We need a floor-standing robot arm that palletizes and depalletizes, for plants that feed plastic resin from 25 kg bags. Today two people lift bags off a stack and over a hopper all shift. I want the arm, whatever it stands on and a gripper for these bags as one product. The cabinet is a separate job. Expect 500 a year and aim for a build cost of about €20,000 without the cabinet.

The bags are about 600 x 400 x 150 mm, packed so tightly that only their tops are free, and they must hang level all the way. The arm should take bags whose tops lie 250 to 1,300 mm above the floor, anywhere from 1,300 to 2,300 mm from its centre, and carry a bag over the full stack. It must swing at least 160 degrees each way and lay a bag any way round. Payload is 120 kg with the gripper counted in, because customers will fit heavier ones. They have those already, so the tool face must be ISO 9409-1-100-6-M8. The big joints should manage 100 degrees a second and the tool 250. It should come back to a spot within half a millimetre.

It runs two shifts a day indoors, in resin dust. Plants have three-phase 400 V and air at 6 bar. Its foot may take 1.3 m square of floor, and everything together must stay under 1.6 tonnes. If the controls fail at full speed with a full load, every big joint must still stop safely by itself. Replacing something cheap afterwards is fine.

## Design

**What the stack asks of the arm**

The payload pulls with 120 × 9.81 = 1,177 N. To carry a 150 mm bag over a 1,300 mm stack with a gripper 334 mm deep, the tool face must reach 1,784 mm above the floor, 2,300 mm out. To take the lowest bag, with the cups 50 mm further down, it must come down to 634 mm.

I choose a lower arm of 1,100 mm and a forearm of 1,200 mm, with the shoulder 220 mm ahead of the waist and 620 mm above the base's underside. At 2,300 mm the tool face then rises to 1,553 mm if the base stands on the floor, which is too low. A riser of 500 mm lifts that to 2,053 mm. The arm still reaches down to 147 mm there.

**Keeping the bag level without a fifth motor**

A driven wrist pitch would keep the bag level, but it needs another motor, reducer, cable and driver. A pair like the flange's weighs 15 kg, and would hang near the arm's end. Two parallelograms do the job with three cast links instead. The first is turret, lower arm, rear link and elbow plate; the second is elbow plate, forearm, upper link and wrist housing. That leaves waist, shoulder, elbow and flange to drive, which serves the cost aim. The controller keeps the forearm between 20° above and 110° below level, so the upper parallelogram stays 16° from flat.

**Sharing the shoulder's load with gas**

At full reach the payload alone asks 1,177 N × 2.18 m = 2,570 N m of the shoulder. With the arm's own weight I estimate 6,700 N m. A 35 N m motor through a ratio of 159 at 80% efficiency gives 4,452 N m continuously, so it needs help.

A counterweight that gives 3,400 N m at half a metre would weigh about 690 kg and break the mass limit. A nitrogen spring of 18 to 25 kN on a lever of about 147 mm takes up to 3,400 N m for 13 kg. Near 60° of lean it gives only 21 kN × 0.125 m = 2,600 N m, which leaves the drive an estimated 3,800 at most.

**The elbow carries its own drive**

A motor on the turret could work the forearm through another rod. That would take 67 kg off the elbow and up to 67 × 9.81 × 1.1 = 723 N m off the shoulder, but it adds a link, a crank and their bearings. With the balancer in place the shoulder can afford the weight, so the drive sits at the elbow.

Payload and wrist ask 160 × 9.81 × 1.2 = 1,884 N m there, and forearm and link bring it to an estimated 2,450. The drive gives 28.4 × 150 × 0.8 = 3,408 N m. Sideways load matters as much: the waist's peak torque tilts the elbow reducer by an estimated 6,100 N m, of the 7,050 it allows.

All four reducers are two-stage cycloidal units, whose own bearings carry the next link. The flange has an 8.3 N m motor and a ratio of 60.

**Ten cables through a turning waist**

A motor on the waist's axis would block the way for four motor cables, four encoder cables, the tool cable and the air tube. The waist reducer is therefore hollow, with an 80 mm cable tube. Its motor stands beside it and drives through 20 and 80 teeth of module 3. The total ratio is 34.61 × 4 = 138.4, and the reducer bears 3,136 N m rated and 7,840 peak. The motor can give 88 × 138.4 × 0.8 = 9,743 N m, so its driver must be limited to 7,840; its listed 42 A are too many.

The cables are clamped at the base's floor and on the tube's mouth. At least 1.06 m lies free between, so half a turn twists it by 170° per metre. A conduit then takes six of them along the arm.

**Iron shapes for 500 a year**

Base, turret, lower arm, forearm, links, wrist housing and balancer bracket are sand-cast ductile iron. Welded boxes would need cutting, jigs and stress relief for every piece, and the same milling afterwards. At 500 a year the patterns pay for themselves. Aluminium would bend more than twice as far in the same section.

Casting asks for draft, rounded corners, cores that can be held and 3 mm of stock on machined faces. The lower arm is a box with walls of about 18 mm; the forearm's are mostly 8 mm, since its weight loads the shoulder and elbow drives. Bearing seats that set a link's length are bored in one set-up. The riser has only flat sides, so it is welded from cut plate with a 30 mm top.

**Pivots without play**

Any play at the links shows at the tool. Each of the linkage's six passive pivots has two taper roller bearings of 50 × 72 × 15, preloaded against a chosen shim. One bearing size everywhere keeps purchasing and spares simple. Lip seals or closed caps keep resin dust out. Pins are 42CrMo4 with ground seats.

**Stopping when the controls don't**

At full reach and speed the loaded arm brings an estimated 4.1 kJ to the waist's stop. A rubber pad would have to be very large, so a dog on the turret swings a pawl against a mild steel tube that folds. The pawl lets the waist turn 180° each way, which a fixed block would not. The tube takes an estimated 4.2 kJ and is then replaced. The shoulder has similar tubes, for 2.8 kJ against 2.7. The elbow has only polyurethane buffers, which hold its drive's peak torque.

**Lifting a bag by its top**

Forks and side clamps can't get between the bags. Two 150 mm bellows cups hold about 1,250 N at 0.35 bar of vacuum, five times a bag's weight. Whether these bags leak too much for that is to be tested. Two air cylinders lower them by 50 mm, then draw the bag against an aluminium frame of 450 × 330 mm, which steadies it during the swing. The gripper's plates are laser-cut, so they need no dies or patterns.

**Building and servicing it**

The riser is welded, milled and painted first. Base, waist reducer and turret are joined on a stand, then anchored to the riser. Shoulder, lower arm, forearm and wrist follow, then the links, balancer, wiring and gripper. Pins through reamed holes find the zero of waist, shoulder and elbow; a gauge finds the flange's. Each reducer has a grease nipple and a drain plug. The encoder batteries sit behind a hatch in the connector panel.

**Check against the brief**

- Payload 120 kg: met on holding torque, with 3,800 of 4,452 N m at the shoulder and 2,450 of 3,408 at the elbow. The castings' fatigue life is to be worked out and tested; the edge of the forearm's front core window has the least reserve.
- Working area: met. The greatest reach is 2,596 mm, and the tool face covers the 634 to 1,784 mm needed: it reaches 147 to 2,053 mm at 2,300 mm out, and 0 to 2,438 mm at 1,300.
- Level bags: met by the links; the error is to be measured.
- Swing: met, 180° each way. Any bag direction: met, from −240° to +120° with this gripper.
- Speed: the gearing allows 130, 113, 120 and 300°/s. To be tested at full load, since rated motor torque holds only to half speed. At 100°/s the shoulder's motor already turns at 2,650 rpm, so its torque over the cycle has to be worked out first.
- Return within 0.5 mm: to be tested.
- Tool face: met, with six M8 on a 100 mm circle. Supply of 400 V and 6 bar: met.
- Floor space: met, 1,160 mm square.
- Mass: met on an estimate of 1,440 kg, of which the riser's plates are 420; to be confirmed by weighing.
- Two shifts in dust: seals and life to be tested. Resin dust can explode: the buyer has yet to say whether the place is a dust zone, for which the motors and valves aren't specified.
- Stopping after a control failure: missed at the elbow, whose buffers can't take a full-speed crash. Both its stops need crush tubes that can, even against the drive's push. Only the controller keeps the upper parallelogram from going flat, where wrist and load could tip over; crushable stops between forearm and elbow plate must prevent that. Their blow runs through the rear link into the turret, so plate, link, pivots and the link's foot must be strengthened to bear it. Waist and shoulder are missed as well, because their margins are only a few per cent and assume that the drives no longer push: at peak torque a drive uses up the spare 0.1 kJ in 100 / 7,840 rad = 0.7° at the waist and, with 88 N m from its motor and so 88 × 159 × 0.8 = 11,194 N m, in 100 / 11,194 rad = 0.5° at the shoulder. Their tubes and the parts that hold them must be resized to take that push too, without tilting the reducers beyond what they bear in a shock, then tested. All this must be done before release; the model has none of these changes yet.
- Build cost of €20,000: not costed. Four drives instead of five, castings, one pivot bearing and one motor type for waist and shoulder serve it.

The shoulder reducer is also close to its limit: balancer and peak waist torque together tilt it by 10,700 N m, of 11,000 allowed. That is too near for an estimate. It and the elbow's 6,100 N m also hold only with the waist's driver limited. Before release the tilt must be worked out in full, and the waist's torque cut further or a larger reducer fitted if need be.

design.py (build123d, millimetres) builds the pieces and their assembly, and ends with product, the parts list, where each made piece names the folder of its shop programs. Its other words: bodies: what moves as one, the first standing still; joins: how the copies of a body hold; joints: a tree, each at 0 in the pose drawn; stops: copies that meet at the end of a range; loops: pins that close a linkage; couples: gears, screws, belts and cables; followers: pushed along until they touch; cables: drawn only; order: each copy with the way it comes from, and how far; show: about six seconds of the product at work; stands: false if it is held, hung or bolted down; mounted: what a wall, door or bench holds; pushed: stays until it is moved on; carries: the load of its use; yearly: how many are made in a year; spec: the ratings, loads, sizes and flows of such a product; drives: what moves each axis; tools: tool points with their payload; unit: two parts of one bought reducer or screw. Part 1 of 5:

FILE: design.py
"""Four-axis palletizing robot of the 120 kg class, on its riser and with a vacuum gripper for bags.

The arm's pieces are drawn in side view: x to the rear, y up, z across the arm toward its link side.
"""
import math
from collections import namedtuple
from functools import cache

from build123d import *


# ---------------------------------------------------------------- axes
RISER_HEIGHT = 500
SHOULDER = (-220, 620)  # from the waist axis and the base's underside
ARM_LENGTH, FOREARM_LENGTH = 1100, 1200
REAR_CRANK, FRONT_CRANK = (305, 165), (-290, 210)  # short sides of the two levelling parallelograms
TOOL_POINT = (-195, -165)  # flange face from the wrist pivot
WAIST_TURN, LEAN, DROP, TOOL_TURN = -119, 9, 29, -20
WAIST_RANGE, LEAN_RANGE, ELBOW_RANGE, TOOL_RANGE = (-180, 180), (-40, 85), (-53, 73), (-360, 360)
DROP_RANGE = (-20, 110)  # lean and elbow together: it keeps the upper parallelogram 16 degrees from flat
STOP_GAP, CRUSH_GAP = 2, 1  # degrees from the end of a range to its buffer, at the elbow and at the shoulder
LEAN_OVERRUN = (-47, 95)  # the reliefs are cut for this; a crush tube has folded at -46 or 94

# ---------------------------------------------------------------- shop sizes
STOCK, DRAFT, LEAD_IN, SLIP = 3, 1.5, 1, 0.04  # machining stock, draft angle, chamfer, play of a pin
EDGE = 0.8  # chamfer on every outer corner of a turned piece, and on the open rims of milled faces
PILOT_PLAY = 0.02  # H7 on h6: the spigots that centre motors and reducers, which keep an input gear within 0.03 of its reducer's axis
PITCH = {3: 0.5, 4: 0.7, 5: 0.8, 6: 1, 8: 1.25, 10: 1.5, 12: 1.75, 16: 2, 20: 2.5}
TAP_DRILL = {3: 2.5, 4: 3.3, 5: 4.2, 6: 5, 8: 6.8, 10: 8.5, 12: 10.2, 16: 14, 20: 17.5}
CLEAR = {3: 3.4, 4: 4.5, 5: 5.5, 6: 6.6, 8: 9, 10: 11, 12: 13.5, 16: 17.5, 20: 22}
HEAD = {3: 5.5, 4: 7, 5: 8.5, 6: 10, 8: 13, 10: 16, 12: 18, 16: 24, 20: 30}  # ISO 4762
KEY = {3: 2.5, 4: 3, 5: 4, 6: 5, 8: 6, 10: 8, 12: 10, 16: 14, 20: 17}
PLUG_M, PLUG_PITCH, PLUG_L, DUCT_D, ZERO_PIN_D = 10, 1, 8, 6, 8  # grease plugs DIN 906, the ways to them, and the pin that finds an axis's zero
COUNTERBORE = {5: 10, 6: 11, 8: 14, 10: 18, 12: 20, 16: 26}

# ---------------------------------------------------------------- bought drives
# A reducer's output face is at z = 0 and its input toward -z; a motor's flange is at z = 0 and its shaft toward +z.
Reducer = namedtuple("Reducer", "length flange_d flange_top flange_t spigot_d case_pcd case_bolts case_m carrier_d carrier_pcd carrier_m posts through dowel bore crank_r sun_d ratio rated peak tilt kg")
WAIST_RV = Reducer(125, 440, -18, 30, 376, 410, 16, 12, 340, 300, 16, (30, 50, 70, 90), True, (8, 20), 140, 105, 130, 35.61, 3136, 7840, 20580, 80)
SHOULDER_RV = Reducer(137, 325, -32, 30, 275, 301, 16, 12, 242, 184, 16, (30, 50, 70, 90), True, (8, 20), 60, 54, 28, 159, 4900, 12250, 11000, 57)
ELBOW_RV = Reducer(131, 295, -20, 18, 250, 274, 16, 12, 222, 190, 12, (30, 50, 70, 90), False, (8, 20), 60, 54, 28, 150, 3724, 9310, 7050, 44)
WRIST_RV = Reducer(65, 160, -22, 20, 134, 147, 12, 6, 112, 88, 8, (45, 75), False, (6, 16), 38, 28, 16, 60, 412, 1029, 1660, 6.3)
PIN_RELIEF = 0.1  # off the head of the diamond pin that clocks a case or carrier: its hole may lie 0.25 nearer to the spigot, or further
CARRIER_PILOT, CARRIER_SINK = 3, 13  # depth of the recess that centres a link on a carrier, and of its counterbores
Motor = namedtuple("Motor", "frame body cap flange_t pilot_d pcd bolt shaft_d shaft_l key tip_m plug kw rated peak kg")
Plug = namedtuple("Plug", "thread pitch d height mouth amps")  # an angled motor plug
LARGE_PLUG, SMALL_PLUG = Plug(40, 1.5, 46, 62, (78, 0, 40), 70), Plug(23, 1, 29, 44, (58, 0, 29), 30)
LARGE_MOTOR = Motor(180, 280, 45, 20, 114.3, 200, 12, 35, 79, (10, 8, 50), 8, LARGE_PLUG, 5.5, 35, 88, 29)
MEDIUM_MOTOR = Motor(180, 225, 45, 20, 114.3, 200, 12, 35, 79, (10, 8, 50), 8, LARGE_PLUG, 4.4, 28.4, 71, 23)
SMALL_MOTOR = Motor(130, 170, 40, 12, 110, 145, 8, 22, 58, (6, 6, 28), 5, SMALL_PLUG, 1.3, 8.3, 23, 9)
MOTOR_RPM, EFFICIENCY = 3000, 0.8  # top speed; the rated torque holds to half of it
ELBOW_PEAK = 6100  # N m, at the 22 A to which its driver is set
Bearing = namedtuple("Bearing", "bore d width")
GEAR_BEARING, PINION_BEARING = Bearing(110, 140, 16), Bearing(55, 90, 18)  # 6822 and 6011

# End buffers: hard polyurethane on a steel back. They hold an axis against its drive's peak torque; the controller brakes it before them.
Buffer = namedtuple("Buffer", "length width height pitch")
LARGE_BUFFER, SMALL_BUFFER, BUFFER_GRIP = Buffer(52, 54, 20, 30), Buffer(65, 24, 16, 44), 4
# Crush tubes of mild steel take an overrun at full speed with the rated load, and are replaced after it. A drive's peak torque leaves them elastic
# Waist: yields at 100 kN and folds at 152, 4.2 kJ in 28; the arm brings 4.1. Shoulder: yields at 82 kN and folds at 105, 2.8 kJ in 27; the arm brings 2.2, and its weight 0.5.
CRUSH_D, CRUSH_L, CRUSH_FLOOR, CRUSH_GRIP, WAIST_CRUSH_BORE, SHOULDER_CRUSH_BORE = 40, 55, 9, 49.5, 32.5, 34

# ---------------------------------------------------------------- pivots: two taper roller bearings 32910 and lip seals 60 x 72 x 8
PIN_D, BEARING_D, BEARING_W, COLLAR_D, SEAL_W, SHOULDER_BORE = 50, 72, 15, 60, 8, 64
JOURNAL_D, CUP_SEAT_D = PIN_D - 0.02, BEARING_D - 0.02  # g6 and N7: as in a wheel hub the cups are pressed, and the cones slide on by hand and are clamped endwise
BOSS_D, BOSS_W, SIDE_GAP = 92, 56, 3
DISC_D, DISC_PCD, CAP_D, CAP_PCD, CAP_T = 82, 32, 104, 88, 9

# ---------------------------------------------------------------- levels across the arm (z of the side view)
CARRIER_Z = 82  # output faces of the shoulder and elbow reducers
ARM_INNER, SLOT_Z, ARM_OUTER = 122, (122, 212), 252
REAR_LINK_Z, UPPER_LINK_Z = 69, 131  # far faces of the links' bosses
HUB_Z, HUB_ROOM = (131, 201), 12
STUB_Z = 116


# ---------------------------------------------------------------- ways to draw
X, Y, Z = Vector(1, 0, 0), Vector(0, 1, 0), Vector(0, 0, 1)
LOW = (Align.CENTER, Align.CENTER, Align.MIN)
FLIP = Rot(180, 0, 0)


def facing(point, way=Z):
    """A place whose z axis points the given way."""
    return Location(Plane(point, x_dir=-Z if abs(way.X) > 0.9 else X, z_dir=way))


def ring(at, pcd, angles, first=0, z=0):
    """Places on a bolt circle: a count evenly spaced, or a list of angles."""
    angles = [360 / angles * k for k in range(angles)] if isinstance(angles, int) else angles
    return [at * Rot(0, 0, first + a) * Pos(pcd / 2, 0, z) for a in angles]


def corners(at, x, y, z=0):
    return [at * Pos(i * x, j * y, z) for i, j in ((1, 1), (-1, 1), (-1, -1), (1, -1))]


def lifted(places, z):
    return [at * Pos(0, 0, z) for at in places]


def drawn_in(height, draft=DRAFT):
    """How far a drafted wall stands back at a height from its parting."""
    return abs(height) * math.tan(math.radians(draft))


def on_wall(x, y, z, way, level):
    """A place on the drafted wall that looks along way * Y and lies at y where z = level."""
    return Location(Plane((x, y - way * drawn_in(z - level), z), x_dir=X, z_dir=Y * way + Z * math.copysign(drawn_in(1), z - level)))


def outline(points):
    """A closed wire through corners (x, y, radius)."""
    ends = []
    for k, (x, y, r) in enumerate(points):
        here = Vector(x, y)
        a, b = ((Vector(*points[j % len(points)][:2]) - here).normalized() for j in (k - 1, k + 1))
        half = math.radians(a.get_angle(b)) / 2
        ends.append((here + a * (r / math.tan(half)), here + (a + b).normalized() * (r / math.sin(half) - r), here + b * (r / math.tan(half))))
    edges = []
    for k, (start, middle, end) in enumerate(ends):
        edges += [Edge.make_three_point_arc(start, middle, end)] if points[k][2] else []
        edges.append(Edge.make_line(end, ends[(k + 1) % len(ends)][0]))
    return Wire(edges)


def rectangle(x0, x1, y0, y1, r=0):
    return [(x0, y0, r), (x1, y0, r), (x1, y1, r), (x0, y1, r)]


def turned_points(points, angle):
    return [(*tuple(Vector(x, y).rotate(Axis.Z, angle))[:2], r) for x, y, r in points]


def both_sides(points):
    """Half an outline, and its mirror image across the x axis."""
    return [*points, *((x, -y, r) for x, y, r in points[::-1])]


def slab(points, z0, z1, parting=None, edge=(0, 0)):
    """An outline raised from z0 to z1, drafted both ways from the parting if it has one; edge: the radii below and above."""
    level = z0 if parting is None else min(max(parting, z0), z1)
    with BuildPart() as body:
        face = Pos(0, 0, level) * Face(outline(points))
        for z in (z0, z1):
            if z != level:
                extrude(face if face.normal_at().Z * (z - level) > 0 else -face, abs(z - level), taper=0 if parting is None else DRAFT)
        for end, r in zip((0, -1), edge):
            if r:
                fillet(body.faces().filter_by(Plane.XY).sort_by(Axis.Z)[end].edges(), r)
    return body.part


def revolved(points):
    """A section of (r, z) or (r, z, radius) turned about z."""
    with BuildPart() as body:
        revolve(Plane.XZ * Face(outline([(*p, 0)[:3] for p in points])), Axis.Z)
    return body.part


def tube(inner, outer, z0, z1):
    return revolved([(inner / 2, z0), (outer / 2, z0), (outer / 2, z1), (inner / 2, z1)])


def boss(at, d, z0, z1, parting=None, edge=2, taper=DRAFT):
    """A round boss, drafted away from the parting, with rounded rims."""
    level = z0 if parting is None else min(max(parting, z0), z1)
    r = lambda z: d / 2 - (0 if parting is None else abs(z - level) * math.tan(math.radians(taper)))
    side = [(r(z), z, edge if z in (z0, z1) and (z != level or parting is None) else 0) for z in sorted({z0, level, z1})]
    return Pos(*at) * revolved([(0, z0), *side, (0, z1)])


def cored(at, d, z0, z1, parting):
    """A cast hole, narrowest at the parting."""
    return boss(at, d, z0 - 1, z1 + 1, parting, edge=0, taper=-DRAFT)


def lofted(sections, plane):
    """A smooth body through outlines at levels along the plane's normal."""
    with BuildPart() as body:
        loft([plane.offset(level) * Face(outline(points)) for level, points in sections])
    return body.part


# What is machined. Each place lies in the finished surface, with its z axis out of the metal.
Facing = namedtuple("Facing", "what places d open rise", defaults=(0, STOCK))  # round; open: what is hollow already
Flat = namedtuple("Flat", "what places length width")
Seat = namedtuple("Seat", "what places d depth open fit", defaults=(0, True))  # a bore; if it fits, H7 with a lead-in
Drilled = namedtuple("Drilled", "what places d depth through", defaults=(True,))
Reamed = namedtuple("Reamed", "what places d depth through", defaults=(True,))
Sunk = namedtuple("Sunk", "what places d depth")  # counterbore or spot face
Notch = namedtuple("Notch", "what places length depth")  # a vee of 90 degrees along x; its flank is the spot face of a hole at 45 degrees
Rim = namedtuple("Rim", "what places d")  # the chamfer round a faced boss


class Tapped(namedtuple("Tapped", "what places d depth through fine spare", defaults=(False, 0, 3))):  # spare: pitches of drilled hole under the tap
    pitch = property(lambda f: f.fine or PITCH[f.d])
    core = property(lambda f: f.d - f.fine if f.fine else TAP_DRILL[f.d])


def vee(length, depth):
    with BuildPart() as room:
        add(Plane.YZ.location * slab([(-depth, 0, 0), (0, -depth, 0), (depth, 0, 0)], -length / 2, length / 2))
        with Locations((-length / 2, 0), (length / 2, 0)):
            add(revolved([(0, -depth), (depth, 0), (0, 0)]))
    return room.part


def cutter(f):
    """The room that one machined feature takes."""
    if isinstance(f, Flat):
        return slab(rectangle(-f.length / 2, f.length / 2, -f.width / 2, f.width / 2), 0, STOCK + 1)
    if isinstance(f, Notch):
        return vee(f.length, f.depth)
    r = f.d / 2
    if isinstance(f, Rim):
        return revolved([(r - 2 * EDGE, EDGE), (r + EDGE, -2 * EDGE), (r + 4 * EDGE, EDGE)])
    if isinstance(f, Facing):
        return revolved([(0, 0), (r, 0), (r, f.rise + 1), (0, f.rise + 1)])
    if isinstance(f, Seat) and f.fit:
        return revolved([(0, -f.depth), (r, -f.depth), (r, -LEAD_IN), (r + LEAD_IN, 0), (0, 0)])
    if isinstance(f, Tapped) and not f.through:
        core, floor = f.core / 2, -f.depth - f.spare * f.pitch
        return revolved([(0, floor), (core, floor), (core, -f.depth), (r, -f.depth), (r, 0), (0, 0)])
    return revolved([(0, -f.depth), (r, -f.depth), (r, 0), (0, 0)])


def machined(blank, features):
    with BuildPart() as piece:
        add(blank)
        for feature in features:
            tool = cutter(feature)
            with Locations(*feature.places):
                add(tool, mode=Mode.SUBTRACT)
    return piece.part


def sunk_screws(what, places, m, thickness, depth=None):
    """Clearance holes with counterbores for socket screws."""
    return [Drilled(what, places, CLEAR[m], thickness), Sunk(what, places, COUNTERBORE[m], depth or m + 0.5)]


def case_bolts(rv, at):
    return ring(at, rv.case_pcd, rv.case_bolts, 180 / rv.case_bolts if rv.case_bolts % 6 else 0)


def carrier_bolts(rv, at):
    return ring(at, rv.carrier_pcd, [a + third for third in (0, 120, 240) for a in rv.posts])


def case_dowel(rv, at):
    """Between two screws, in the face of the flange that lies on the housing."""
    return at * Rot(0, 0, (360 if rv.case_bolts % 6 else 180) / rv.case_bolts) * Pos(rv.case_pcd / 2, 0, case_face(rv))


def carrier_dowel(rv, at):
    return at * Rot(0, 0, sum(rv.posts) / len(rv.posts)) * Pos(rv.carrier_pcd / 2, 0) * FLIP


def dowel_hole(what, rv, place):
    """Each half of a reducer is centred by its spigot and clocked by a diamond pin, which stands half way in the casting."""
    return Reamed(what, [place], rv.dowel[0], rv.dowel[1] / 2, False)


def grease_port(place, depth, through=True):
    """A plug's thread, and the way on from it."""
    return [Tapped("grease plug", [place], PLUG_M, PLUG_L + 2, fine=PLUG_PITCH), Drilled("grease way", [place], DUCT_D, depth, through)]


def buffer_screws(buffer, places):
    return [at * Pos(way * buffer.pitch / 2, 0) for at in places for way in (-1, 1)]


def motor_bolts(motor, at):
    return ring(at, motor.pcd, 4, 45)


def case_face(rv):
    """From the output face to the face of the flange that lies on the housing."""
    return rv.flange_top - rv.flange_t


def bearing_boss(at, z0, z1, d=BOSS_D, room=SEAL_W):
    """Both faces, the two cup seats and the shoulder between them; room: what lies before the outer bearing."""
    near, far, deep, outer = facing((*at, z1)), facing((*at, z0), -Z), SEAL_W + BEARING_W, room + BEARING_W
    return [Facing("boss face", [near, far], d + 4, SHOULDER_BORE - 2 * STOCK),
            Seat("cup seat", [near], CUP_SEAT_D, outer, SHOULDER_BORE - 2 * STOCK), Seat("cup seat", [far], CUP_SEAT_D, deep, SHOULDER_BORE - 2 * STOCK),
            Seat("shoulder", [near * Pos(0, 0, -outer)], SHOULDER_BORE, z1 - z0 - outer - deep + 1, SHOULDER_BORE - 2 * STOCK, False)]


def pin_boss(at, z0, d=BOSS_D):
    near, far = facing((*at, z0 + BOSS_W)), facing((*at, z0), -Z)
    return [Facing("boss face", [near, far], d + 4, PIN_D - 2 * STOCK), Seat("pin bore", [near], PIN_D, BOSS_W + 1, PIN_D - 2 * STOCK)]


def boss_rim(places, d, height):
    """The edge of faces that lie at a height over the root of a drafted boss."""
    return Rim("rim", places, d - 2 * drawn_in(height))


def cap_holes(at, z):
    return Tapped("cap screws", ring(facing((*at, z)), CAP_PCD, 6, 30), 6, 15)


# ---------------------------------------------------------------- base (z up from its underside, x toward the waist's zero)
BASE_HALF, BASE_PLATE, BASE_PAD, BASE_TOP = 290, (10, 45), 135, 238
BASE_CONE = [(288, 40), (233, 148, 120), (226, BASE_TOP + STOCK, 2)]
BASE_ROOM = [(185, -20), (185, 40, 10), (260, 42, 6), (205, 146, 110), (200, 200, 10)]
FLOOR_SCREWS = ring(Pos(0, 0, BASE_PLATE[0]) * FLIP, 400, 4, 45)
CONNECTOR_X, CONNECTOR_BOX, SIDE_BOX, LEDGE = -400, (150, 212), (133, 286, 143), (45, -268, 230)
WAIST_Z = BASE_TOP - case_face(WAIST_RV)
ANCHORS = [Rot(0, 0, a) * Pos(*p, BASE_PLATE[1]) for a in (0, 90, 180, 270) for p in ((252, 218), (218, 252))]
JACKS = [Rot(0, 0, a) * Pos(*p, BASE_PLATE[1]) for a in (0, 90, 180, 270) for p in ((270, 168), (168, 270))]
BASE_DOWELS, BASE_DOWEL = [Rot(0, 0, a) * Pos(232, 168) for a in (0, 180)], (16, 40)  # one round pin and one relieved
BASE_TOOLING = [Pos(x, way * y, BASE_PLATE[1]) for x, y in ((276, 120), (-330, 168)) for way in (-1, 1)]  # the rear two lie in lugs
BASE_ACCESSORIES = corners(Pos(0, 0, SIDE_BOX[2]), 100, 256)
DRAIN_Z = 216
BASE_DRAIN = facing((BASE_CONE[-1][0] + 2, 0, DRAIN_Z), X)
PANEL = Location(Plane((CONNECTOR_X, 0, 114), x_dir=-Y, z_dir=-X))
PANEL_SCREWS = [Pos(x, y) for x in (-130, 0, 130) for y in (-78, 78)]
ZERO_BLOCK = Pos(0, -250, LEDGE[2])  # a pin drops through the turret's ear into it with the waist at 90
ZERO_SCREWS, ZERO_DOWELS, ZERO_DOWEL = [Pos(x, 0) for x in (-18, 18)], [Pos(6, -3), Pos(-6, 9)], (6, 16)
# The waist's end stop lies on the connector box: the turret's dog swings a pawl against one of two crush tubes, which lets it pass half a turn each way and no more
PAWL, PAWL_SWING, PAWL_HUB, PAWL_TAPER, PAWL_L, PAWL_T = Pos(-374, 0, 247), 28, 24, 5, 147, 25
ShoulderScrew = namedtuple("ShoulderScrew", "d length m thread head_d head key")
PAWL_PIN, PAWL_SEAT, PAWL_PLAY = ShoulderScrew(25, 40, 20, 27, 36, 16, 12), 23, 0.6  # ISO 7379; the pawl is milled to thickness under its head, whatever the plate was rolled to
PAWL_SINK = PAWL_PIN.length - PAWL_SEAT - PAWL_PLAY  # the shoulder stands in a bore, which takes the side load off the thread
PAWL_BED, BED_TOP = rectangle(-399, -268, -144, 144, 10), 234
BASE_EARTH = Pos(CONNECTOR_X + 20, -48, BED_TOP)
CHEEK_PLAN, CHEEK_FOOT, CHEEK_TOP, CRUSH_LEVER = [(12, 0, 6), (128, 0, 6), (128, 14, 6), (34, 54, 10)], BED_TOP - PAWL.position.Z - 2, 35, 74
CHEEK_Y = PAWL_HUB + CRUSH_L - drawn_in(PAWL_T / 2 - CHEEK_FOOT) + drawn_in(CRUSH_D / 2)
CHEEKS = {way: PAWL * Rot(0, 0, way * (PAWL_SWING - PAWL_TAPER)) for way in (-1, 1)}
WAIST_TUBES = [at * on_wall(CRUSH_LEVER, way * CHEEK_Y, PAWL_T / 2, -way, CHEEK_FOOT) for way, at in CHEEKS.items()]


def base_skin():
    with BuildPart() as skin:
        add(slab(rectangle(-BASE_HALF, BASE_HALF, -BASE_HALF, BASE_HALF, 70), *BASE_PLATE, BASE_PLATE[0], (0, 4)))
        pad = slab([(BASE_HALF - 1, BASE_PAD, 4), (BASE_HALF - 1, BASE_HALF - 1, 69), (BASE_PAD, BASE_HALF - 1, 4), (BASE_PAD, 240, 4), (240, BASE_PAD, 4)], -STOCK, BASE_PLATE[0], BASE_PLATE[0])
        with PolarLocations(0, 4):
            add(pad)
        add(revolved([(0, BASE_CONE[0][1]), *BASE_CONE, (0, BASE_TOP + STOCK)]))
        add(slab(rectangle(-SIDE_BOX[0], SIDE_BOX[0], -SIDE_BOX[1], SIDE_BOX[1], 14), BASE_PLATE[0] + 1, SIDE_BOX[2], 0, (0, 6)))
        add(slab(rectangle(CONNECTOR_X - 30, -140, -CONNECTOR_BOX[0], CONNECTOR_BOX[0], 16), BASE_PLATE[0], CONNECTOR_BOX[1], 0, (0, 8)))
        add(slab(rectangle(-LEDGE[0], LEDGE[0], LEDGE[1], -205, 8), SIDE_BOX[2] - 5, LEDGE[2] - 1, 0, (0, 3)))
        add(slab(rectangle(-32, 32, LEDGE[1] + 6, -234, 4), LEDGE[2] - 6, LEDGE[2] + STOCK, 0))
        for at in BASE_TOOLING[2:]:
            add(at * slab(rectangle(-16, 16, *sorted(math.copysign(1, at.position.Y) * y for y in (-30, 14)), 10), BASE_PLATE[0] - BASE_PLATE[1], -20, BASE_PLATE[0] - BASE_PLATE[1], (0, 2)))
        add(slab(PAWL_BED, CONNECTOR_BOX[1] - 10, BED_TOP, 0, (0, 3)))
        add(PAWL * boss((0, 0), 2 * PAWL_HUB - 2, CHEEK_FOOT, STOCK, CHEEK_FOOT))
        for way, at in CHEEKS.items():
            cheek = [(x, way * (CHEEK_Y + y), r) for x, y, r in CHEEK_PLAN[::way]]
            add(at * slab(cheek, CHEEK_FOOT, CHEEK_TOP, CHEEK_FOOT, (0, 2)))
        split(bisect_by=Plane.YZ.offset(CONNECTOR_X))
    return skin.part


def base_room():
    with BuildPart() as room:
        bore = WAIST_RV.spigot_d / 2 - STOCK
        add(revolved([(0, BASE_ROOM[0][1]), *BASE_ROOM, (bore, BASE_ROOM[-1][1]), (bore, BASE_TOP + 30), (0, BASE_TOP + 30)]))
        add(slab(rectangle(-SIDE_BOX[0] + 20, SIDE_BOX[0] - 20, -SIDE_BOX[1] + 22, SIDE_BOX[1] - 22, 10), 38, SIDE_BOX[2] - 18, None, (6, 6)))
        add(slab(rectangle(CONNECTOR_X + 18, -120, -CONNECTOR_BOX[0] + 18, CONNECTOR_BOX[0] - 18, 10), 26, CONNECTOR_BOX[1] - 16, None, (6, 6)))
        add(PAWL * boss((0, 0), 2 * PAWL_HUB, -66, 0, 0, 4), mode=Mode.SUBTRACT)
        add(PANEL * slab(rectangle(-118, 118, -66, 66, 12), -25, 10))
    return room.part


@cache
def base_casting():
    with BuildPart() as base:
        add(base_skin())
        add(base_room(), mode=Mode.SUBTRACT)
    return base.part


BASE_CUTS = [
    Drilled("tooling holes", BASE_TOOLING, 9, BASE_PLATE[1] - BASE_PLATE[0]),
    Flat("foot pads", corners(FLIP, (BASE_HALF + BASE_PAD) / 2, (BASE_HALF + BASE_PAD) / 2), 160, 160),
    Facing("reducer face", [Pos(0, 0, BASE_TOP)], 456, WAIST_RV.spigot_d - 2 * STOCK),
    Seat("reducer seat", [Pos(0, 0, BASE_TOP)], WAIST_RV.spigot_d, BASE_TOP - BASE_ROOM[-1][1] + 2, WAIST_RV.spigot_d - 2 * STOCK),
    Tapped("reducer screws", case_bolts(WAIST_RV, Pos(0, 0, BASE_TOP)), WAIST_RV.case_m, 23), dowel_hole("case dowel", WAIST_RV, case_dowel(WAIST_RV, Pos(0, 0, WAIST_Z))),
    *grease_port(BASE_DRAIN, BASE_DRAIN.position.X - WAIST_RV.spigot_d / 2 + 1),
    Drilled("anchor holes", ANCHORS, CLEAR[20], BASE_PLATE[1]), Sunk("anchor spot faces", ANCHORS, 42, STOCK),
    Tapped("jacking screws", JACKS, 12, BASE_PLATE[1], True), Seat("dowel holes", [at * FLIP for at in BASE_DOWELS], BASE_DOWEL[0], BASE_DOWEL[1] / 2 + 2),
    Tapped("accessory holes", BASE_ACCESSORIES, 10, 22, True),
    Facing("pawl boss", [PAWL], 2 * PAWL_HUB), Seat("pawl seat", [PAWL], PAWL_PIN.d, PAWL_SINK), Tapped("pawl pin", [PAWL * Pos(0, 0, -PAWL_SINK)], PAWL_PIN.m, PAWL_PIN.thread + 4),
    Tapped("crush tube screws", WAIST_TUBES, 5, 15), Tapped("floor screws", FLOOR_SCREWS, 5, 12),
    Tapped("panel screws", [PANEL * at for at in PANEL_SCREWS], 6, 12),
    Sunk("earth spot face", [BASE_EARTH], 18, 1), Tapped("earth screw", [BASE_EARTH], 6, 16),
    Flat("zero block seat", [ZERO_BLOCK * Pos(0, 3)], 70, 31), Tapped("zero block screws", [ZERO_BLOCK * at for at in ZERO_SCREWS], 6, 15),
    Reamed("zero block dowels", [ZERO_BLOCK * at for at in ZERO_DOWELS], ZERO_DOWEL[0], ZERO_DOWEL[1] / 2, False),
]


def make_base():
    return machined(base_casting(), BASE_CUTS)


# ---------------------------------------------------------------- turret (side view, from the waist axis and the base's underside)
UPRIGHT = facing((0, 0, 0), Y)
DECK, DECK_DRAFT, GEAR_ROOM_R, TUBE_D = (346, 374), 1, 130, 90
TURRET_FOOT = [(TUBE_D / 2 - STOCK, 330 - STOCK), (82, 330 - STOCK, 3), (84, DECK[0], 6), (GEAR_ROOM_R, DECK[0], 6), (GEAR_ROOM_R + 2, WAIST_Z - CARRIER_PILOT - STOCK),
               (177, WAIST_Z - CARRIER_PILOT - STOCK), (179, 352, 6), (205, 352, 6), (207, WAIST_Z, 2),
               (238, WAIST_Z, 2), (238, 304, 4), (227, 312, 6), (227, 336, 10), (237, 352), (237, 360), (TUBE_D / 2 - STOCK, 360)]
DECK_OUTLINE = [(-292, -ARM_OUTER + 2, 170), (238, -ARM_OUTER + 2, 12), (238, 150, 100), (130, 240, 100), (-292, 240, 220)]
GEAR_MODULE, GEAR_TEETH, PINION_TEETH, PINION_ANGLE, WAIST_MOTOR_Z = 3, 80, 20, 72, 460
GEAR_CENTRES = GEAR_MODULE * (GEAR_TEETH + PINION_TEETH) / 2
WAIST_CARRIER = UPRIGHT * Pos(0, 0, WAIST_Z) * Rot(0, 0, PINION_ANGLE)
PINION_AXIS = UPRIGHT * Rot(0, 0, PINION_ANGLE) * Pos(GEAR_CENTRES, 0) * Rot(0, 0, -PINION_ANGLE)
WAIST_MOTOR = PINION_AXIS * Pos(0, 0, WAIST_MOTOR_Z) * FLIP * Rot(0, 0, 180)
MOTOR_PAD, PINION_SEAT = 84, (88, 112)  # half the pad; the seat of the pinion's own bearing, from the motor's flange: its outer ring floats
PINION_FLOOR = (287, 295)  # of the pinion's pocket: it lies between two cores, and closes the waist's grease room
BARREL_D, BARREL_Z, BARREL_LIP, BARREL_MOUTH = SHOULDER_RV.flange_d + 6, (-90, CARRIER_Z + case_face(SHOULDER_RV)), -59, 216
TURRET_LEG = [(-283, 362, 0), (-70, 362, 0), (-70, 590, 0), (-358, 590, 0), (-380, 520, 30), (-408, 486, 8), (-372, 450, 20), (-334, 446, 20)]
LEG_POCKET = [(-268, 388, 10), (-150, 388, 10), (-150, 440, 10), (-298, 440, 10)]
FAR_LEG_POCKETS = [[(-245, 394, 18), (-110, 394, 18), (-110, 448, 18), (-278, 448, 12)], [(-364, 526, 6), (-394, 486, 6), (-368, 461, 10), (-296, 461, 10)]]
LEG_Z, LEG_WEB, STOP_BACKING = (-84, 18), (-47, 1), -26  # the wall behind the stop stays thick
LEG_FILLET = 10
SPINE = [(-70, 494, 0), (70, 494, 40), (115, 362, 0), (230, 362, 0), (230, 591, 0), (-5, 591, 25), (-24, 612, 25), (-23, 684, 5), (-62, 672, 12), (-150, 768, 14), (-200, 760, 0), (-120, 620, 0)]
LINK_FOOT = (SHOULDER[0] + REAR_CRANK[0], SHOULDER[1] + REAR_CRANK[1])
HORN = [(84, 580, 0), (238, 580, 0), (238, 610, 20), (195, 700, 300), (128, 805, 10), (48, 770, 10), (78, 700, 150)]
HORN_POCKET, HORN_WINDOW = [(118, 604, 8), (212, 604, 8), (172, 700, 8), (118, 745, 6)], [(143, 610, 4), (177, 610, 4), (138, 722, 4)]
SIDE_WALL = [(-92, 362, 0), (237, 362, 0), (237, 597, 8), (135, 597, 340), (-30, 505, 250)]
BRACKET_X, BALANCER_Y, BALANCER_Z = 242, 498, sum(SLOT_Z) / 2
BRACKET = facing((BRACKET_X, BALANCER_Y, BALANCER_Z), X)
BRACKET_BOLTS = corners(Pos(), 27, 76)
OUTLET = facing((75, 420, ARM_OUTER - 1))
OUTLET_SCREWS = [Pos(58, y) for y in (-18, 18)]
DOG_SIDE = [(-223, 296, 0), (-253, 296, 0), (-270, 277, 14), (-299, 277, 0), (-299, 253, 0), (-223, 253, 0)]
DOG_PLAN, GUSSET_HALF = [(-216, 52, 0), (-228, 52, 5), (-250, 31, 20), (-271, 31, 36), (-298, 8, 6)], 68
NOSE_GUSSET = [(-217, 276, 2), (-217, 356, 4), (-286, 356, 4), (-258, 320, 40), (-258, 276, 2)]  # carries the dog into skirt and deck
ZERO_EAR = rectangle(222, 289, 288, 303, 3)  # opposite the dog, so that no blow reaches it
# The shoulder's stop is a wedge with a buffer on each flank. The push runs STOP_R from the axis; a flank lies STOP_BACK beyond the point where it comes nearest
STOP_ANGLE, STOP_WEDGE, STOP_R, STOP_BACK, STOP_Z = 222, 22, 190, 48, (23, 77)
STOP_OUTLINE = both_sides(turned_points([(STOP_R + x, -STOP_BACK, 3) for x in (29, -29)], STOP_WEDGE))
TURRET_STOP, STOP_LEVEL = Pos(*SHOULDER) * Rot(0, 0, STOP_ANGLE), sum(STOP_Z) / 2
SHOULDER_BUFFERS = [TURRET_STOP * Rot(0, 0, way * STOP_WEDGE) * on_wall(STOP_R, -way * STOP_BACK, STOP_LEVEL, way, 0) for way in (-1, 1)]
LUG_FOOT, LUG_ROOT = STOP_Z[0] + 3, CARRIER_Z + 5
LUG_Y = LARGE_BUFFER.height + CRUSH_L - STOP_BACK - drawn_in(LUG_ROOT)
LUG_OUTLINE, LUG_GUSSET = [(-25, 0, 4), (25, 0, 4), (25, 26, 20), (-16, 72, 8), (-46, 72, 8)], [(-46, -76, 5), (27, -5, 10), (27, 27, 22), (-15, 75, 10), (-96, 110, 5)]
# Where the faces of the lower arm's lugs are, in its own frame, so that the crush tube on each lies flat on a buffer just past the end of the range
ARM_LUGS = {way: Rot(0, 0, STOP_ANGLE - end + way * (STOP_WEDGE + CRUSH_GAP)) * Pos(STOP_R, way * LUG_Y) for way, end in zip((-1, 1), LEAN_RANGE[::-1])}
SHOULDER_TUBES = [at * on_wall(0, 0, STOP_LEVEL, -way, LUG_ROOT) for way, at in ARM_LUGS.items()]
LUG_ZERO = ARM_LUGS[-1] * Pos(-14, -56) * Rot(0, 0, -24)
ZERO_STANCE = 30  # of shoulder and elbow, while their zero pins are in
SHOULDER_ZERO = Pos(*SHOULDER) * Rot(0, 0, ZERO_STANCE) * LUG_ZERO  # a pin goes through this ear into the lug
ADAPTER_D, ADAPTER_T, ADAPTER_PCD = 266, 20, 243
ADAPTER = facing((*SHOULDER, BARREL_Z[0]), -Z)
# Three eye bolts M20, 860 kg each at 45 degrees, stand round the centre of mass of the folded arm
LIFTING_EYES = [facing(at, Y) for at in ((SHOULDER[0], LINK_FOOT[1] + (BOSS_D + 3) / 2, -30), (204, 594, 226), (185, 388, -120))]
HOLDER_SCREWS = [Pos(x, 0) for x in (-26, 26)]


def deck_place(x, y):
    """On the deck, which falls from its middle to both sides."""
    return UPRIGHT * Pos(x, 0, DECK[1]) * Rot(-math.copysign(DECK_DRAFT, y), 0, 0) * Pos(0, y)


WAIST_NIPPLE, DECK_HOLDER = deck_place(-62, -88), deck_place(58, -142) * Rot(0, 0, 20)


def deck_section(far, near):
    return [(y + way * drawn_in(z, DECK_DRAFT), z, 0) for y, way, span in ((DECK[0], 1, (far, 0, near)), (DECK[1], -1, (near, 0, far))) for z in span]


def turret_deck():
    with BuildPart() as deck:
        add(UPRIGHT * slab(DECK_OUTLINE, DECK[0] - 1, DECK[1] + 1))
        add(Plane.YZ.location * slab(deck_section(-300, 300), -300, 300), mode=Mode.INTERSECT)
        fillet([edge for edge in deck.edges() if abs(edge.center().Z) > 1 and abs((edge % 0.5).Y) < 0.5], 3)
    return deck.part


def turret_leg():
    """It stands on the deck in a fillet, which ends at the deck's edge."""
    plain = slab(TURRET_LEG, *LEG_Z, 0, (5, 5))
    with BuildPart() as leg:
        add(plain)
        add(Plane.YZ.location * slab(deck_section(-110, 70), -330, -50))
        fillet(leg.edges(Select.NEW), LEG_FILLET)
        add(UPRIGHT * slab(DECK_OUTLINE, DECK[1] - LEG_FILLET, DECK[1] + 2 * LEG_FILLET), mode=Mode.INTERSECT)
        add(plain)
    return leg.part


def stop_dog():
    """Seen from above it is a gear tooth, which keeps its hold on the pawl while a crush tube folds."""
    with BuildPart() as dog:
        add(slab(DOG_SIDE, -GUSSET_HALF, GUSSET_HALF, 0))
        add(UPRIGHT * slab(both_sides(DOG_PLAN), 240, 300), mode=Mode.INTERSECT)
    return dog.part


@cache
def turret_casting():
    """Parted at z = 0, through the waist axis. What stands in the pattern's shadow is formed by cores, and is drafted for their boxes."""
    crown, corner, rear = (at.position for at in LIFTING_EYES)
    with BuildPart() as turret:
        add(turret_deck())
        add(UPRIGHT * tube(0, 440, 330, 352), mode=Mode.SUBTRACT)
        add(UPRIGHT * revolved(TURRET_FOOT))
        add(slab(NOSE_GUSSET, -GUSSET_HALF, GUSSET_HALF, 0, (3, 3)))
        add(stop_dog())
        add(slab(ZERO_EAR, -14, 14, 0, (2, 2)))
        add(turret_leg())
        for pocket, floor in zip(FAR_LEG_POCKETS, (LEG_WEB[0], STOP_BACKING)):
            add(slab(pocket, LEG_Z[0] - 2, floor, LEG_Z[0] - 2, (0, 3)), mode=Mode.SUBTRACT)
        add(slab(LEG_POCKET, LEG_WEB[1], LEG_Z[1] + 2, LEG_Z[1] + 2, (5, 0)), mode=Mode.SUBTRACT)
        add(slab(SPINE, -14, 12, 0, (3, 3)))
        add(boss(SHOULDER, BARREL_D + 2, BARREL_Z[0] - STOCK, BARREL_Z[1] + STOCK, 0))
        add(slab(rectangle(crown.X - 26, crown.X + 26, SHOULDER[1] + 150, crown.Y + STOCK, 4), -66, 10, 0, (2, 2)))
        add(SHOULDER_ZERO * slab(rectangle(-50, 16, -15, 15, 12), -6, BARREL_Z[1], 0, (2, 2)))
        add(TURRET_STOP * slab(STOP_OUTLINE, -20, STOP_Z[1], 0, (2, 1)))
        add(boss(SHOULDER, SHOULDER_RV.spigot_d - 2 * STOCK + 1, BARREL_LIP, BARREL_Z[1] + 20, BARREL_Z[1] + 20, 4, 1), mode=Mode.SUBTRACT)
        add(cored(SHOULDER, BARREL_MOUTH - 2 * STOCK, BARREL_Z[0] - STOCK, BARREL_LIP, BARREL_LIP + 1), mode=Mode.SUBTRACT)
        add(slab(HORN, -4, 44, 0, (3, 4)))
        add(slab(HORN_POCKET, 18, 46, 46, (4, 0)), mode=Mode.SUBTRACT)
        add(slab(HORN_WINDOW, 0, 20, 20), mode=Mode.SUBTRACT)
        add(slab(HORN_WINDOW, -20, 0, -20), mode=Mode.SUBTRACT)
        add(boss(LINK_FOOT, BOSS_D + 3, -4, REAR_LINK_Z - SIDE_GAP + STOCK, 0))
        add(cored(LINK_FOOT, PIN_D - 2 * STOCK - 2, -4, REAR_LINK_Z, 0), mode=Mode.SUBTRACT)
        add(shelf())
        add(slab(rectangle(210, 242, 362, 598, 3), -16, ARM_OUTER - 12, 0))  # rear wall
        add(slab(SIDE_WALL, ARM_OUTER - 24, ARM_OUTER - 2, 0, (0, 3)))
        add(slab(rectangle(corner.X - 27, 234, corner.Y - 47, corner.Y + STOCK, 4), corner.Z - 23, ARM_OUTER - 3, ARM_OUTER - 24))
        add(OUTLET * slab(rectangle(-50, 70, -30, 30, 4), -4, STOCK, -4))
        add(OUTLET * boss((0, 0), 50, -30, 5, 5, 0), mode=Mode.SUBTRACT)
        add(BRACKET * slab(rectangle(-78, 84, -98, 93, 8), -12, STOCK, -12))
        add(BRACKET * slab(rectangle(-45, 45, -55, 58, 12), -34, 10, 10), mode=Mode.SUBTRACT)
        add(facing(rear, Y) * boss((0, 0), 50, -22, STOCK, -22))
        add(PINION_AXIS * revolved([(0, PINION_FLOOR[0]), (54, PINION_FLOOR[0]), (57, DECK[1] - 12), (65, DECK[1] - 12), (62, 420, 20), (80, 442), (0, 442)]))
        add(PINION_AXIS * Rot(0, 0, PINION_ANGLE) * slab(rectangle(20, 64, -42, 42), PINION_FLOOR[0], 356, 356))  # web to the skirt, which it feeds
        add(PINION_AXIS * slab(rectangle(-MOTOR_PAD, MOTOR_PAD, -MOTOR_PAD, MOTOR_PAD, 14), WAIST_MOTOR_Z - 26, WAIST_MOTOR_Z + STOCK, WAIST_MOTOR_Z + STOCK, (4, 0)))
        add(PINION_AXIS * slab(rectangle(-60, 60, MOTOR_PAD - 10, DECK_OUTLINE[-1][1] + PINION_AXIS.position.Z, 3), WAIST_MOTOR_Z - 26, WAIST_MOTOR_Z - 6))  # resting lug, level with the deck's edge
        add(pinion_pocket(), mode=Mode.SUBTRACT)
        add(UPRIGHT * revolved([(82, 270), (GEAR_ROOM_R + 2, 270), (GEAR_ROOM_R - 0.5, DECK[0] - 4), (85, DECK[0] - 4)]), mode=Mode.SUBTRACT)
        add(UPRIGHT * boss((0, 0), TUBE_D - 2 * STOCK, 320, 380, 320, 0), mode=Mode.SUBTRACT)
    return turret.part


def shelf():
    """Higher than the balancer and beside it, between spine and rear wall."""
    with BuildPart() as piece:
        add(slab(rectangle(10, 232, 570, 596, 3), -10, 112, 0))
        add(UPRIGHT * slab([(20, 10, 0), (20, -30, 10), (95, -110, 30), (232, -110, 0), (232, 10, 0)], 560, 600), mode=Mode.INTERSECT)
    return piece.part


def pinion_pocket():
    seat, ledge = PINION_BEARING.d / 2, WAIST_MOTOR_Z - PINION_SEAT[0] + STOCK
    return PINION_AXIS * revolved([(0, PINION_FLOOR[1]), (seat - STOCK - 2, PINION_FLOOR[1], 3), (seat - STOCK, ledge), (seat + 3, ledge), (seat + 5, WAIST_MOTOR_Z + 10), (0, WAIST_MOTOR_Z + 10)])


FOOT_FACE = WAIST_CARRIER * FLIP * Pos(0, 0, CARRIER_PILOT)
GEAR_BEARING_Z, SPRING_ROOM = 330, 2  # a wave spring over the outer ring takes up the stack of carrier, sleeve and bearings
SHOULDER_CASE, WAIST_MOTOR_FACE, LINK_FACE = Pos(*SHOULDER, CARRIER_Z), WAIST_MOTOR * FLIP, facing((*LINK_FOOT, REAR_LINK_Z - SIDE_GAP))
TURRET_CUTS = [
    Drilled("side tooling holes", [facing(at) for at in ((98, 690, 44), (-240, 414, LEG_WEB[1]), (-180, 414, LEG_WEB[1]), (-30, 560, 12))], 9, 49),
    Drilled("deck tooling holes", [UPRIGHT * Pos(x, y, DECK[1]) for x, y in ((-228, -185), (162, 188), (-200, 170), (196, -190))], 9, DECK[1] - DECK[0]),
    Facing("foot face", [FOOT_FACE], 362, 2 * GEAR_ROOM_R),
    Seat("carrier pilot", [FOOT_FACE], WAIST_RV.carrier_d, CARRIER_PILOT, 2 * GEAR_ROOM_R),
    Tapped("carrier screws", carrier_bolts(WAIST_RV, WAIST_CARRIER * FLIP), WAIST_RV.carrier_m, 32), dowel_hole("carrier dowel", WAIST_RV, carrier_dowel(WAIST_RV, WAIST_CARRIER)),
    Facing("gear bearing face", [UPRIGHT * Pos(0, 0, GEAR_BEARING_Z) * FLIP], 168, TUBE_D - 2 * STOCK),
    Seat("gear bearing seat", [UPRIGHT * Pos(0, 0, GEAR_BEARING_Z) * FLIP], GEAR_BEARING.d + 0.02, GEAR_BEARING.width + SPRING_ROOM, TUBE_D - 2 * STOCK),
    Seat("tube bore", [UPRIGHT * Pos(0, 0, GEAR_BEARING_Z + GEAR_BEARING.width + SPRING_ROOM) * FLIP], TUBE_D, 27, TUBE_D - 2 * STOCK - 4),
    Flat("waist motor face", [WAIST_MOTOR_FACE], 2 * MOTOR_PAD + 1, 2 * MOTOR_PAD + 1),
    Seat("waist motor pilot", [WAIST_MOTOR_FACE], LARGE_MOTOR.pilot_d, 5, PINION_BEARING.d + 6),
    Seat("pinion bearing ledge", [WAIST_MOTOR_FACE * Pos(0, 0, STOCK - PINION_SEAT[0])], PINION_BEARING.d + 5, STOCK, PINION_BEARING.d - 2 * STOCK - 2, False),
    Seat("pinion bearing seat", [WAIST_MOTOR_FACE * Pos(0, 0, -PINION_SEAT[0])], PINION_BEARING.d + 0.02, PINION_SEAT[1] - PINION_SEAT[0], PINION_BEARING.d - 2 * STOCK - 2),
    Tapped("waist motor screws", motor_bolts(LARGE_MOTOR, WAIST_MOTOR_FACE), LARGE_MOTOR.bolt, 27, True),
    Tapped("grease nipple", [WAIST_NIPPLE], 8, 32, True), Tapped("holder screws", [DECK_HOLDER * at for at in HOLDER_SCREWS], 5, 12),
    Facing("shoulder reducer face", [facing((*SHOULDER, BARREL_Z[1]))], BARREL_D + 2, SHOULDER_RV.spigot_d - 2 * STOCK - 2),
    Seat("shoulder reducer seat", [facing((*SHOULDER, BARREL_Z[1]))], SHOULDER_RV.spigot_d, 74, SHOULDER_RV.spigot_d - 2 * STOCK - 4),
    Tapped("shoulder reducer screws", case_bolts(SHOULDER_RV, facing((*SHOULDER, BARREL_Z[1]))), SHOULDER_RV.case_m, 23),
    dowel_hole("case dowel", SHOULDER_RV, case_dowel(SHOULDER_RV, SHOULDER_CASE)),
    Facing("adapter face", [ADAPTER], BARREL_D + 2, BARREL_MOUTH - 2 * STOCK), boss_rim([ADAPTER], BARREL_D + 2, BARREL_Z[0]),
    Seat("adapter seat", [ADAPTER], BARREL_MOUTH, BARREL_LIP - BARREL_Z[0] + 1, BARREL_MOUTH - 2 * STOCK),
    Tapped("adapter screws", ring(ADAPTER, ADAPTER_PCD, 8, 22.5), 10, 18),
    Facing("boss face", [LINK_FACE], BOSS_D + 4, PIN_D - 2 * STOCK - 2), boss_rim([LINK_FACE], BOSS_D + 3, REAR_LINK_Z - SIDE_GAP),
    Facing("washer seat", [facing((*LINK_FOOT, REAR_LINK_Z - SIDE_GAP - BOSS_W), -Z)], 72, PIN_D - 2 * STOCK - 2, 14),
    Seat("pin bore", [LINK_FACE], PIN_D, BOSS_W + 1, PIN_D - 2 * STOCK - 2),
    Flat("bracket face", [BRACKET * Pos(3, -2.5)], 166, 195),
    Tapped("bracket screws", [BRACKET * at for at in BRACKET_BOLTS], 12, 31, True),
    Flat("outlet face", [OUTLET * Pos(10, 0)], 124, 64), Tapped("outlet screws", [OUTLET * at for at in OUTLET_SCREWS], 6, 24, True),
    Tapped("accessory holes", [facing((x, 540, ARM_OUTER - 2)) for x in (150, 187)], 10, 23, True),
    Tapped("accessory holes", [Pos(x, 612, z) for x, z in ((110, 44), (131, 18), (200, 18), (221, 44))], 5, 10),
    Tapped("accessory holes", [facing((-264, 324, z), Vector(-64, -50, 0)) for z in (-20, 20)], 8, 16),
    Tapped("buffer screws", buffer_screws(LARGE_BUFFER, SHOULDER_BUFFERS), 5, 14),
    Facing("crown", LIFTING_EYES[:1], 96), Facing("lifting eye seats", LIFTING_EYES[1:], 42), Tapped("lifting eyes", LIFTING_EYES, 20, 32),
    Reamed("waist zero hole", [facing((275, ZERO_EAR[2][1], 0), Y)], ZERO_PIN_D, ZERO_EAR[2][1] - ZERO_EAR[0][1]),
    Reamed("shoulder zero hole", [SHOULDER_ZERO * Pos(0, 0, BARREL_Z[1])], ZERO_PIN_D, BARREL_Z[1] + 6),
]


def make_turret():
    return machined(turret_casting(), TURRET_CUTS)


# ---------------------------------------------------------------- balancer bracket (z from its mounting face, x across)
BRACKET_T, EAR_W, EYE_Z, BALANCER_PIN_D, BALANCER_PIN_L, KEEPER_R = 26, 40, 41, 40, 158, 30
BRACKET_EAR = [(-66, 10, 0), (66, 10, 0), (66, 28, 0), (0, 104, 40), (-66, 28, 0)]
SLOT_HALF = (SLOT_Z[1] - SLOT_Z[0]) / 2
BRACKET_PIN = Location(Plane((SLOT_HALF + EAR_W - 2, 0, EYE_Z), x_dir=Y, z_dir=X))

BRACKET_EAR_FACE = Location(Plane((-SLOT_HALF - EAR_W + 1, 0, EYE_Z), x_dir=Y, z_dir=-X))


@cache
def balancer_bracket_casting():
    with BuildPart() as ears:
        for x in (SLOT_HALF, -SLOT_HALF - EAR_W + 1):
            add(slab(rectangle(x, x + EAR_W - 1, -68, 68, 5), 20, 90, 0))
        add(Plane.YZ.location * slab(BRACKET_EAR, -100, 100), mode=Mode.INTERSECT)
    with BuildPart() as bracket:
        add(slab(rectangle(-SLOT_HALF - EAR_W, SLOT_HALF + EAR_W, -98, 93, 12), -STOCK, BRACKET_T, 0, (0, 3)))
        add(slab(rectangle(-SLOT_HALF, SLOT_HALF, -55, 58, 10), -10, 35, 35), mode=Mode.SUBTRACT)
        add(ears.part)
    return bracket.part


BRACKET_CUTS = [
    Flat("mounting face", [FLIP * Pos(0, 2.5)], 174, 195),
    *sunk_screws("mounting screws", lifted(BRACKET_BOLTS, BRACKET_T), 12, BRACKET_T, 2),
    Facing("pin head face", [BRACKET_PIN], DISC_D + 8, 0, 2),
    Seat("pin bore", [BRACKET_PIN], BALANCER_PIN_D, BALANCER_PIN_L + 1), Drilled("knock-out hole", [BRACKET_EAR_FACE], 9, 9),
    Tapped("accessory holes", [BRACKET_EAR_FACE * Pos(x, 0) for x in (-27, 27)], 6, 10),
    Tapped("keeper screw", [BRACKET_PIN * Pos(KEEPER_R, 0)], 8, 17),
]


def make_balancer_bracket():
    return machined(balancer_bracket_casting(), BRACKET_CUTS)


# ---------------------------------------------------------------- lower arm (from the shoulder axis, y along it)
ELBOW = (0, ARM_LENGTH)
ARM_PARTING, ARM_WALL, ARM_FLANGE_D, ARM_PIN = 110, 18, 326, (-147, 4)
# y, front, rear, outer face, chamfer
ARM_ROWS = [(90, -191, 72, 252, 10), (220, -175, 66, 252, 18), (350, -168, 59, 249, 26), (480, -164, 55, 242, 28),
            (610, -161, 53, 233, 28), (740, -157, 55, 223, 28), (870, -152, 61, 213, 28), (1000, -147, 66, 203, 28)]
ARM_STEP = [(-200, 976, 0), (-4, 978, 14), (95, 798, 0), (140, 798, 0), (140, 1040, 0), (-200, 1040, 0)]
ARM_HEAD = [(-140, 880, 0), (50, 840, 0), (72, 945, 160), (146, 1072, 125), (84, 1230, 120), (-128, 1230, 110), (-152, 1060, 100)]
# The box ends on the head in a wide fillet, and a sloping haunch carries its front wall on beside the elbow's recess
STEP_FILLET, ARM_HAUNCH = 16, [(975, 114, 0), (1075, 114, 0), (1048, ARM_INNER, 0), (1026, ARM_INNER, 50), (975, 170, 0)]
HAUNCH_SEAT_D, HAUNCH_SEAT_Z = 20, 142  # cast into it, so that the tooling hole and the zero hole start square
ELBOW_RECESS = [(0, 112), (115, 112, 6), (122, 130), (126, 260), (0, 260)]
ARM_CHEEK = [(-183, 150, 60), (-198, 67, 62), (-235, 0, 62), (-183, -78, 68), (-61, -70, 152), (62, 35, 172), (79, 150, 60), (51, 198, 10), (-157, 198, 10)]
ARM_BLEND = [(40, 90, 0), (132, 90, 0), (80, 152, 130), (58, 250, 0), (40, 250, 0)]  # from the flange into the rear wall, which it thickens past the slot's fillet
CHEEK_RECESS, CHEEK_WINDOW = [(-138, 84, 12), (-40, -16, 16), (26, 56, 60), (22, 118, 12), (-62, 120, 90)], [(-108, 66, 8), (-40, 4, 10), (6, 52, 30), (4, 92, 8), (-58, 92, 50)]
# The front wall runs on round the balancer's eye and ties the two cheeks together; the slot meets them in wide fillets
BALANCER_SLOT, SLOT_FILLET = [(-290, -52, 30), (-290, -215, 30), (215, -215, 30), (215, 212, 30), (-201, 46, 53), (-201, -20, 8)], 25
LINK_RELIEF, RELIEF_D, RELIEF_TOP = Vector(REAR_CRANK).rotate(Axis.Z, -LEAN_OVERRUN[0]), 112, 140  # takes the rear link's foot in an overrun backward
ARM_HOLE, ARM_FAR_HOLE, ARM_HOLE_D = (-60, 520), (-50, 770), 66
SADDLES, SADDLE_HOLDERS, SADDLE_T = [Pos(-52, 207, 255), Pos(-54, 820, 222)], [Pos(0, y) for y in (-40, 40)], 2  # each pair of conduit holders stands on a plate
ARM_HOLDERS, ARM_PAD_D, ARM_PAD_H = [saddle * at for saddle in SADDLES for at in SADDLE_HOLDERS], 72, 14
ARM_ACCESSORIES, ARM_TOOLING = [(-12, 673, 228.2), (12, 637, 231)], [(42, -142, ARM_INNER + 2), (-92, 992, HAUNCH_SEAT_Z)]
# The elbow's stops act between forearm and lower arm, and leave the levelling links out of it. Going down, the buffer under a block on the forearm meets a lug on the arm
STOP_BLOCK, STOP_BLOCK_Z = (-208, -50, 20), (44, 65, 77)  # its middle and both faces; its foot, the buffer's middle and its top
DOWN_BUFFER = on_wall(*STOP_BLOCK[:2], STOP_BLOCK_Z[1], -1, STOP_BLOCK_Z[0])
ELBOW_LUG_W = 36
ELBOW_LUG = rectangle(-SMALL_BUFFER.length / 2, SMALL_BUFFER.length / 2, -ELBOW_LUG_W / 2, ELBOW_LUG_W / 2, 3)
DOWN_LUG = Pos(*ELBOW) * Rot(0, 0, ELBOW_RANGE[1] + STOP_GAP) * Pos(STOP_BLOCK[0], STOP_BLOCK[1] - SMALL_BUFFER.height - ELBOW_LUG_W / 2 + 1)
# Going up, a tail on the forearm's barrel meets the buffer on a second lug
TAIL_ANGLE, TAIL_R, TAIL_W, TAIL_Z = 290, 186, 44, (-20, 65, 72)  # the lug's face on the arm; the tail's foot, the buffer's middle and the tail's top, which passes behind the rear link
UP_LUG = Pos(*ELBOW) * Rot(0, 0, TAIL_ANGLE) * Pos(TAIL_R, -ELBOW_LUG_W / 2)
UP_BUFFER = UP_LUG * on_wall(0, ELBOW_LUG_W / 2, TAIL_Z[1], 1, ARM_PARTING)
TAIL = Rot(0, 0, TAIL_ANGLE - ELBOW_RANGE[0] + STOP_GAP) * Pos(0, SMALL_BUFFER.height - drawn_in(ARM_PARTING))
ELBOW_ZERO = Rot(0, 0, 190) * Pos(162, 0)  # a pin goes through the arm's head into this boss on the forearm
ARM_ZERO = Pos(*ELBOW, HAUNCH_SEAT_Z) * Rot(0, 0, ZERO_STANCE) * ELBOW_ZERO
SHOULDER_CARRIER, ELBOW_CARRIER = Pos(0, 0, CARRIER_Z) * Rot(0, 0, 30), Pos(*ELBOW, CARRIER_Z)
ARM_DRAINS = [Pos(0, -117, ARM_INNER + 2), Pos(*ELBOW, 112) * Rot(0, 0, 240) * Pos(73, 0)]  # each leads to a crank's pocket
DRAIN_NOTCH = Notch("grease notch", [facing((0, -90, CARRIER_Z), -Z)], 10, 7)
DRAIN_MOUTH = facing(DRAIN_NOTCH.places[0].position + (Z - Y) * DRAIN_NOTCH.depth / 2, Y - Z)  # in the middle of its flank; the way passes behind the carrier's O-ring
ARM_PIN_AT = facing((*ARM_PIN, ARM_OUTER)) * Rot(0, 0, -90)
STUB_D, STUB_PCD = 124, 96


def arm_section(front, rear, far, near, chamfer, far_chamfer):
    """A box with chamfered corners, drafted from the parting."""
    lean = lambda z: abs(z - ARM_PARTING) * math.tan(math.radians(DRAFT))
    half = [(0, ARM_PARTING, 0), (lean(near), near - chamfer, 8), (lean(near) + chamfer, near, 8)]
    low = [(lean(far) + far_chamfer, far, 6), (lean(far), far + far_chamfer, 6)]
    return [(rear - x, z, r) for x, z, r in half] + [(front + x, z, r) for x, z, r in half[::-1] + low[::-1]] + [(rear - x, z, r) for x, z, r in low]


def arm_haunch():
    with BuildPart() as haunch:
        add(slab(ARM_HEAD, ARM_PARTING, 180, ARM_PARTING))
        add(Plane.YZ.location * slab(ARM_HAUNCH, -160, -15), mode=Mode.INTERSECT)
        for at in (ARM_ZERO, Pos(ARM_TOOLING[1])):
            add(at * boss((0, 0), HAUNCH_SEAT_D, 0, 30, 30), mode=Mode.SUBTRACT)
    return haunch.part


def arm_skin():
    far = CARRIER_Z - 1
    with BuildPart() as arm:
        add(lofted([(-y, arm_section(front, rear, CARRIER_Z, near, c, 10)) for y, front, rear, near, c in ARM_ROWS], Plane.XZ))
        add(slab(ARM_STEP, ARM_INNER, 260, 260, (STEP_FILLET, 0)), mode=Mode.SUBTRACT)
        add(slab(ARM_HEAD, far, ARM_INNER, ARM_PARTING, (3, 2)))
        add(arm_haunch())
        add(Pos(*ELBOW) * revolved(ELBOW_RECESS), mode=Mode.SUBTRACT)
        add(boss(ELBOW, STUB_D + 2, 108, STUB_Z + STOCK, 0))
        add(boss((0, 0), ARM_FLANGE_D, far, ARM_INNER + 2, ARM_PARTING, 3))
        add(slab(ARM_CHEEK, far - 0.5, ARM_OUTER + 2, ARM_PARTING, (3, 6)))
        add(slab(ARM_BLEND, far + 6, BALANCER_Z, ARM_PARTING))
        add(slab(CHEEK_RECESS, ARM_OUTER - 10, ARM_OUTER + 6, 300, (3, 0)), mode=Mode.SUBTRACT)
        for at, d in ((ELBOW, ELBOW_RV.carrier_d + 24), ((0, 0), SHOULDER_RV.carrier_d + 24)):
            add(boss(at, d, CARRIER_Z - CARRIER_PILOT - STOCK, far + 3, ARM_PARTING))
        for at in ARM_HOLDERS:
            add(boss(tuple(at.position)[:2], ARM_PAD_D, at.position.Z - ARM_PAD_H, at.position.Z + STOCK, 0))
        for way, lug in ARM_LUGS.items():
            add(lug * slab([(x, way * y, r) for x, y, r in LUG_OUTLINE], LUG_FOOT, LUG_ROOT, ARM_PARTING, (2, 0)))
        add(ARM_LUGS[1] * slab(LUG_GUSSET, far - 0.2, ARM_INNER - 2, ARM_PARTING))
        add(DOWN_LUG * slab(ELBOW_LUG, STOP_BLOCK_Z[1] - SMALL_BUFFER.width / 2, CARRIER_Z + 4, ARM_PARTING, (2, 0)))
        add(UP_LUG * slab(ELBOW_LUG, TAIL_Z[1] - SMALL_BUFFER.width / 2, ARM_PARTING + 4, ARM_PARTING, (1, 2)))
    return arm.part


def arm_room():
    rows = [(40, -146, 26, SLOT_Z[0] + 10, SLOT_Z[1] - 4), (170, -160, 38, 110, 222)]
    rows += [(y, front + ARM_WALL + 2, rear - ARM_WALL - 2, CARRIER_Z + ARM_WALL, near - ARM_WALL) for y, front, rear, near, _ in ARM_ROWS[2:6]]
    rows += [(850, -137, 34, CARRIER_Z + ARM_WALL, 200), (958, -132, -14, CARRIER_Z + ARM_WALL, 192)]
    with BuildPart() as room:
        add(lofted([(-y, rectangle(front, rear, far, near, 28)) for y, front, rear, far, near in rows], Plane.XZ))
        add(boss(LINK_RELIEF, RELIEF_D + 2 * ARM_WALL, 60, RELIEF_TOP + ARM_WALL, edge=ARM_WALL), mode=Mode.SUBTRACT)
        add(boss(LINK_RELIEF, RELIEF_D, 60, RELIEF_TOP, edge=6))
        add(slab(BALANCER_SLOT, *SLOT_Z, None, (SLOT_FILLET, SLOT_FILLET)))
        add(slab(CHEEK_WINDOW, SLOT_Z[1] - 10, ARM_OUTER + 20))
        add(boss(ARM_HOLE, ARM_HOLE_D, 180, ARM_OUTER + 20, 0, 0))
        add(boss(ARM_FAR_HOLE, ARM_HOLE_D, 50, 130, 130, 0))
    return room.part


@cache
def lower_arm_casting():
    with BuildPart() as arm:
        add(arm_skin())
        add(arm_room(), mode=Mode.SUBTRACT)
    return arm.part


ARM_FACES = [facing((*at, CARRIER_Z - CARRIER_PILOT), -Z) for at in ((0, 0), ELBOW)]
ELBOW_BOLT_Z = 104
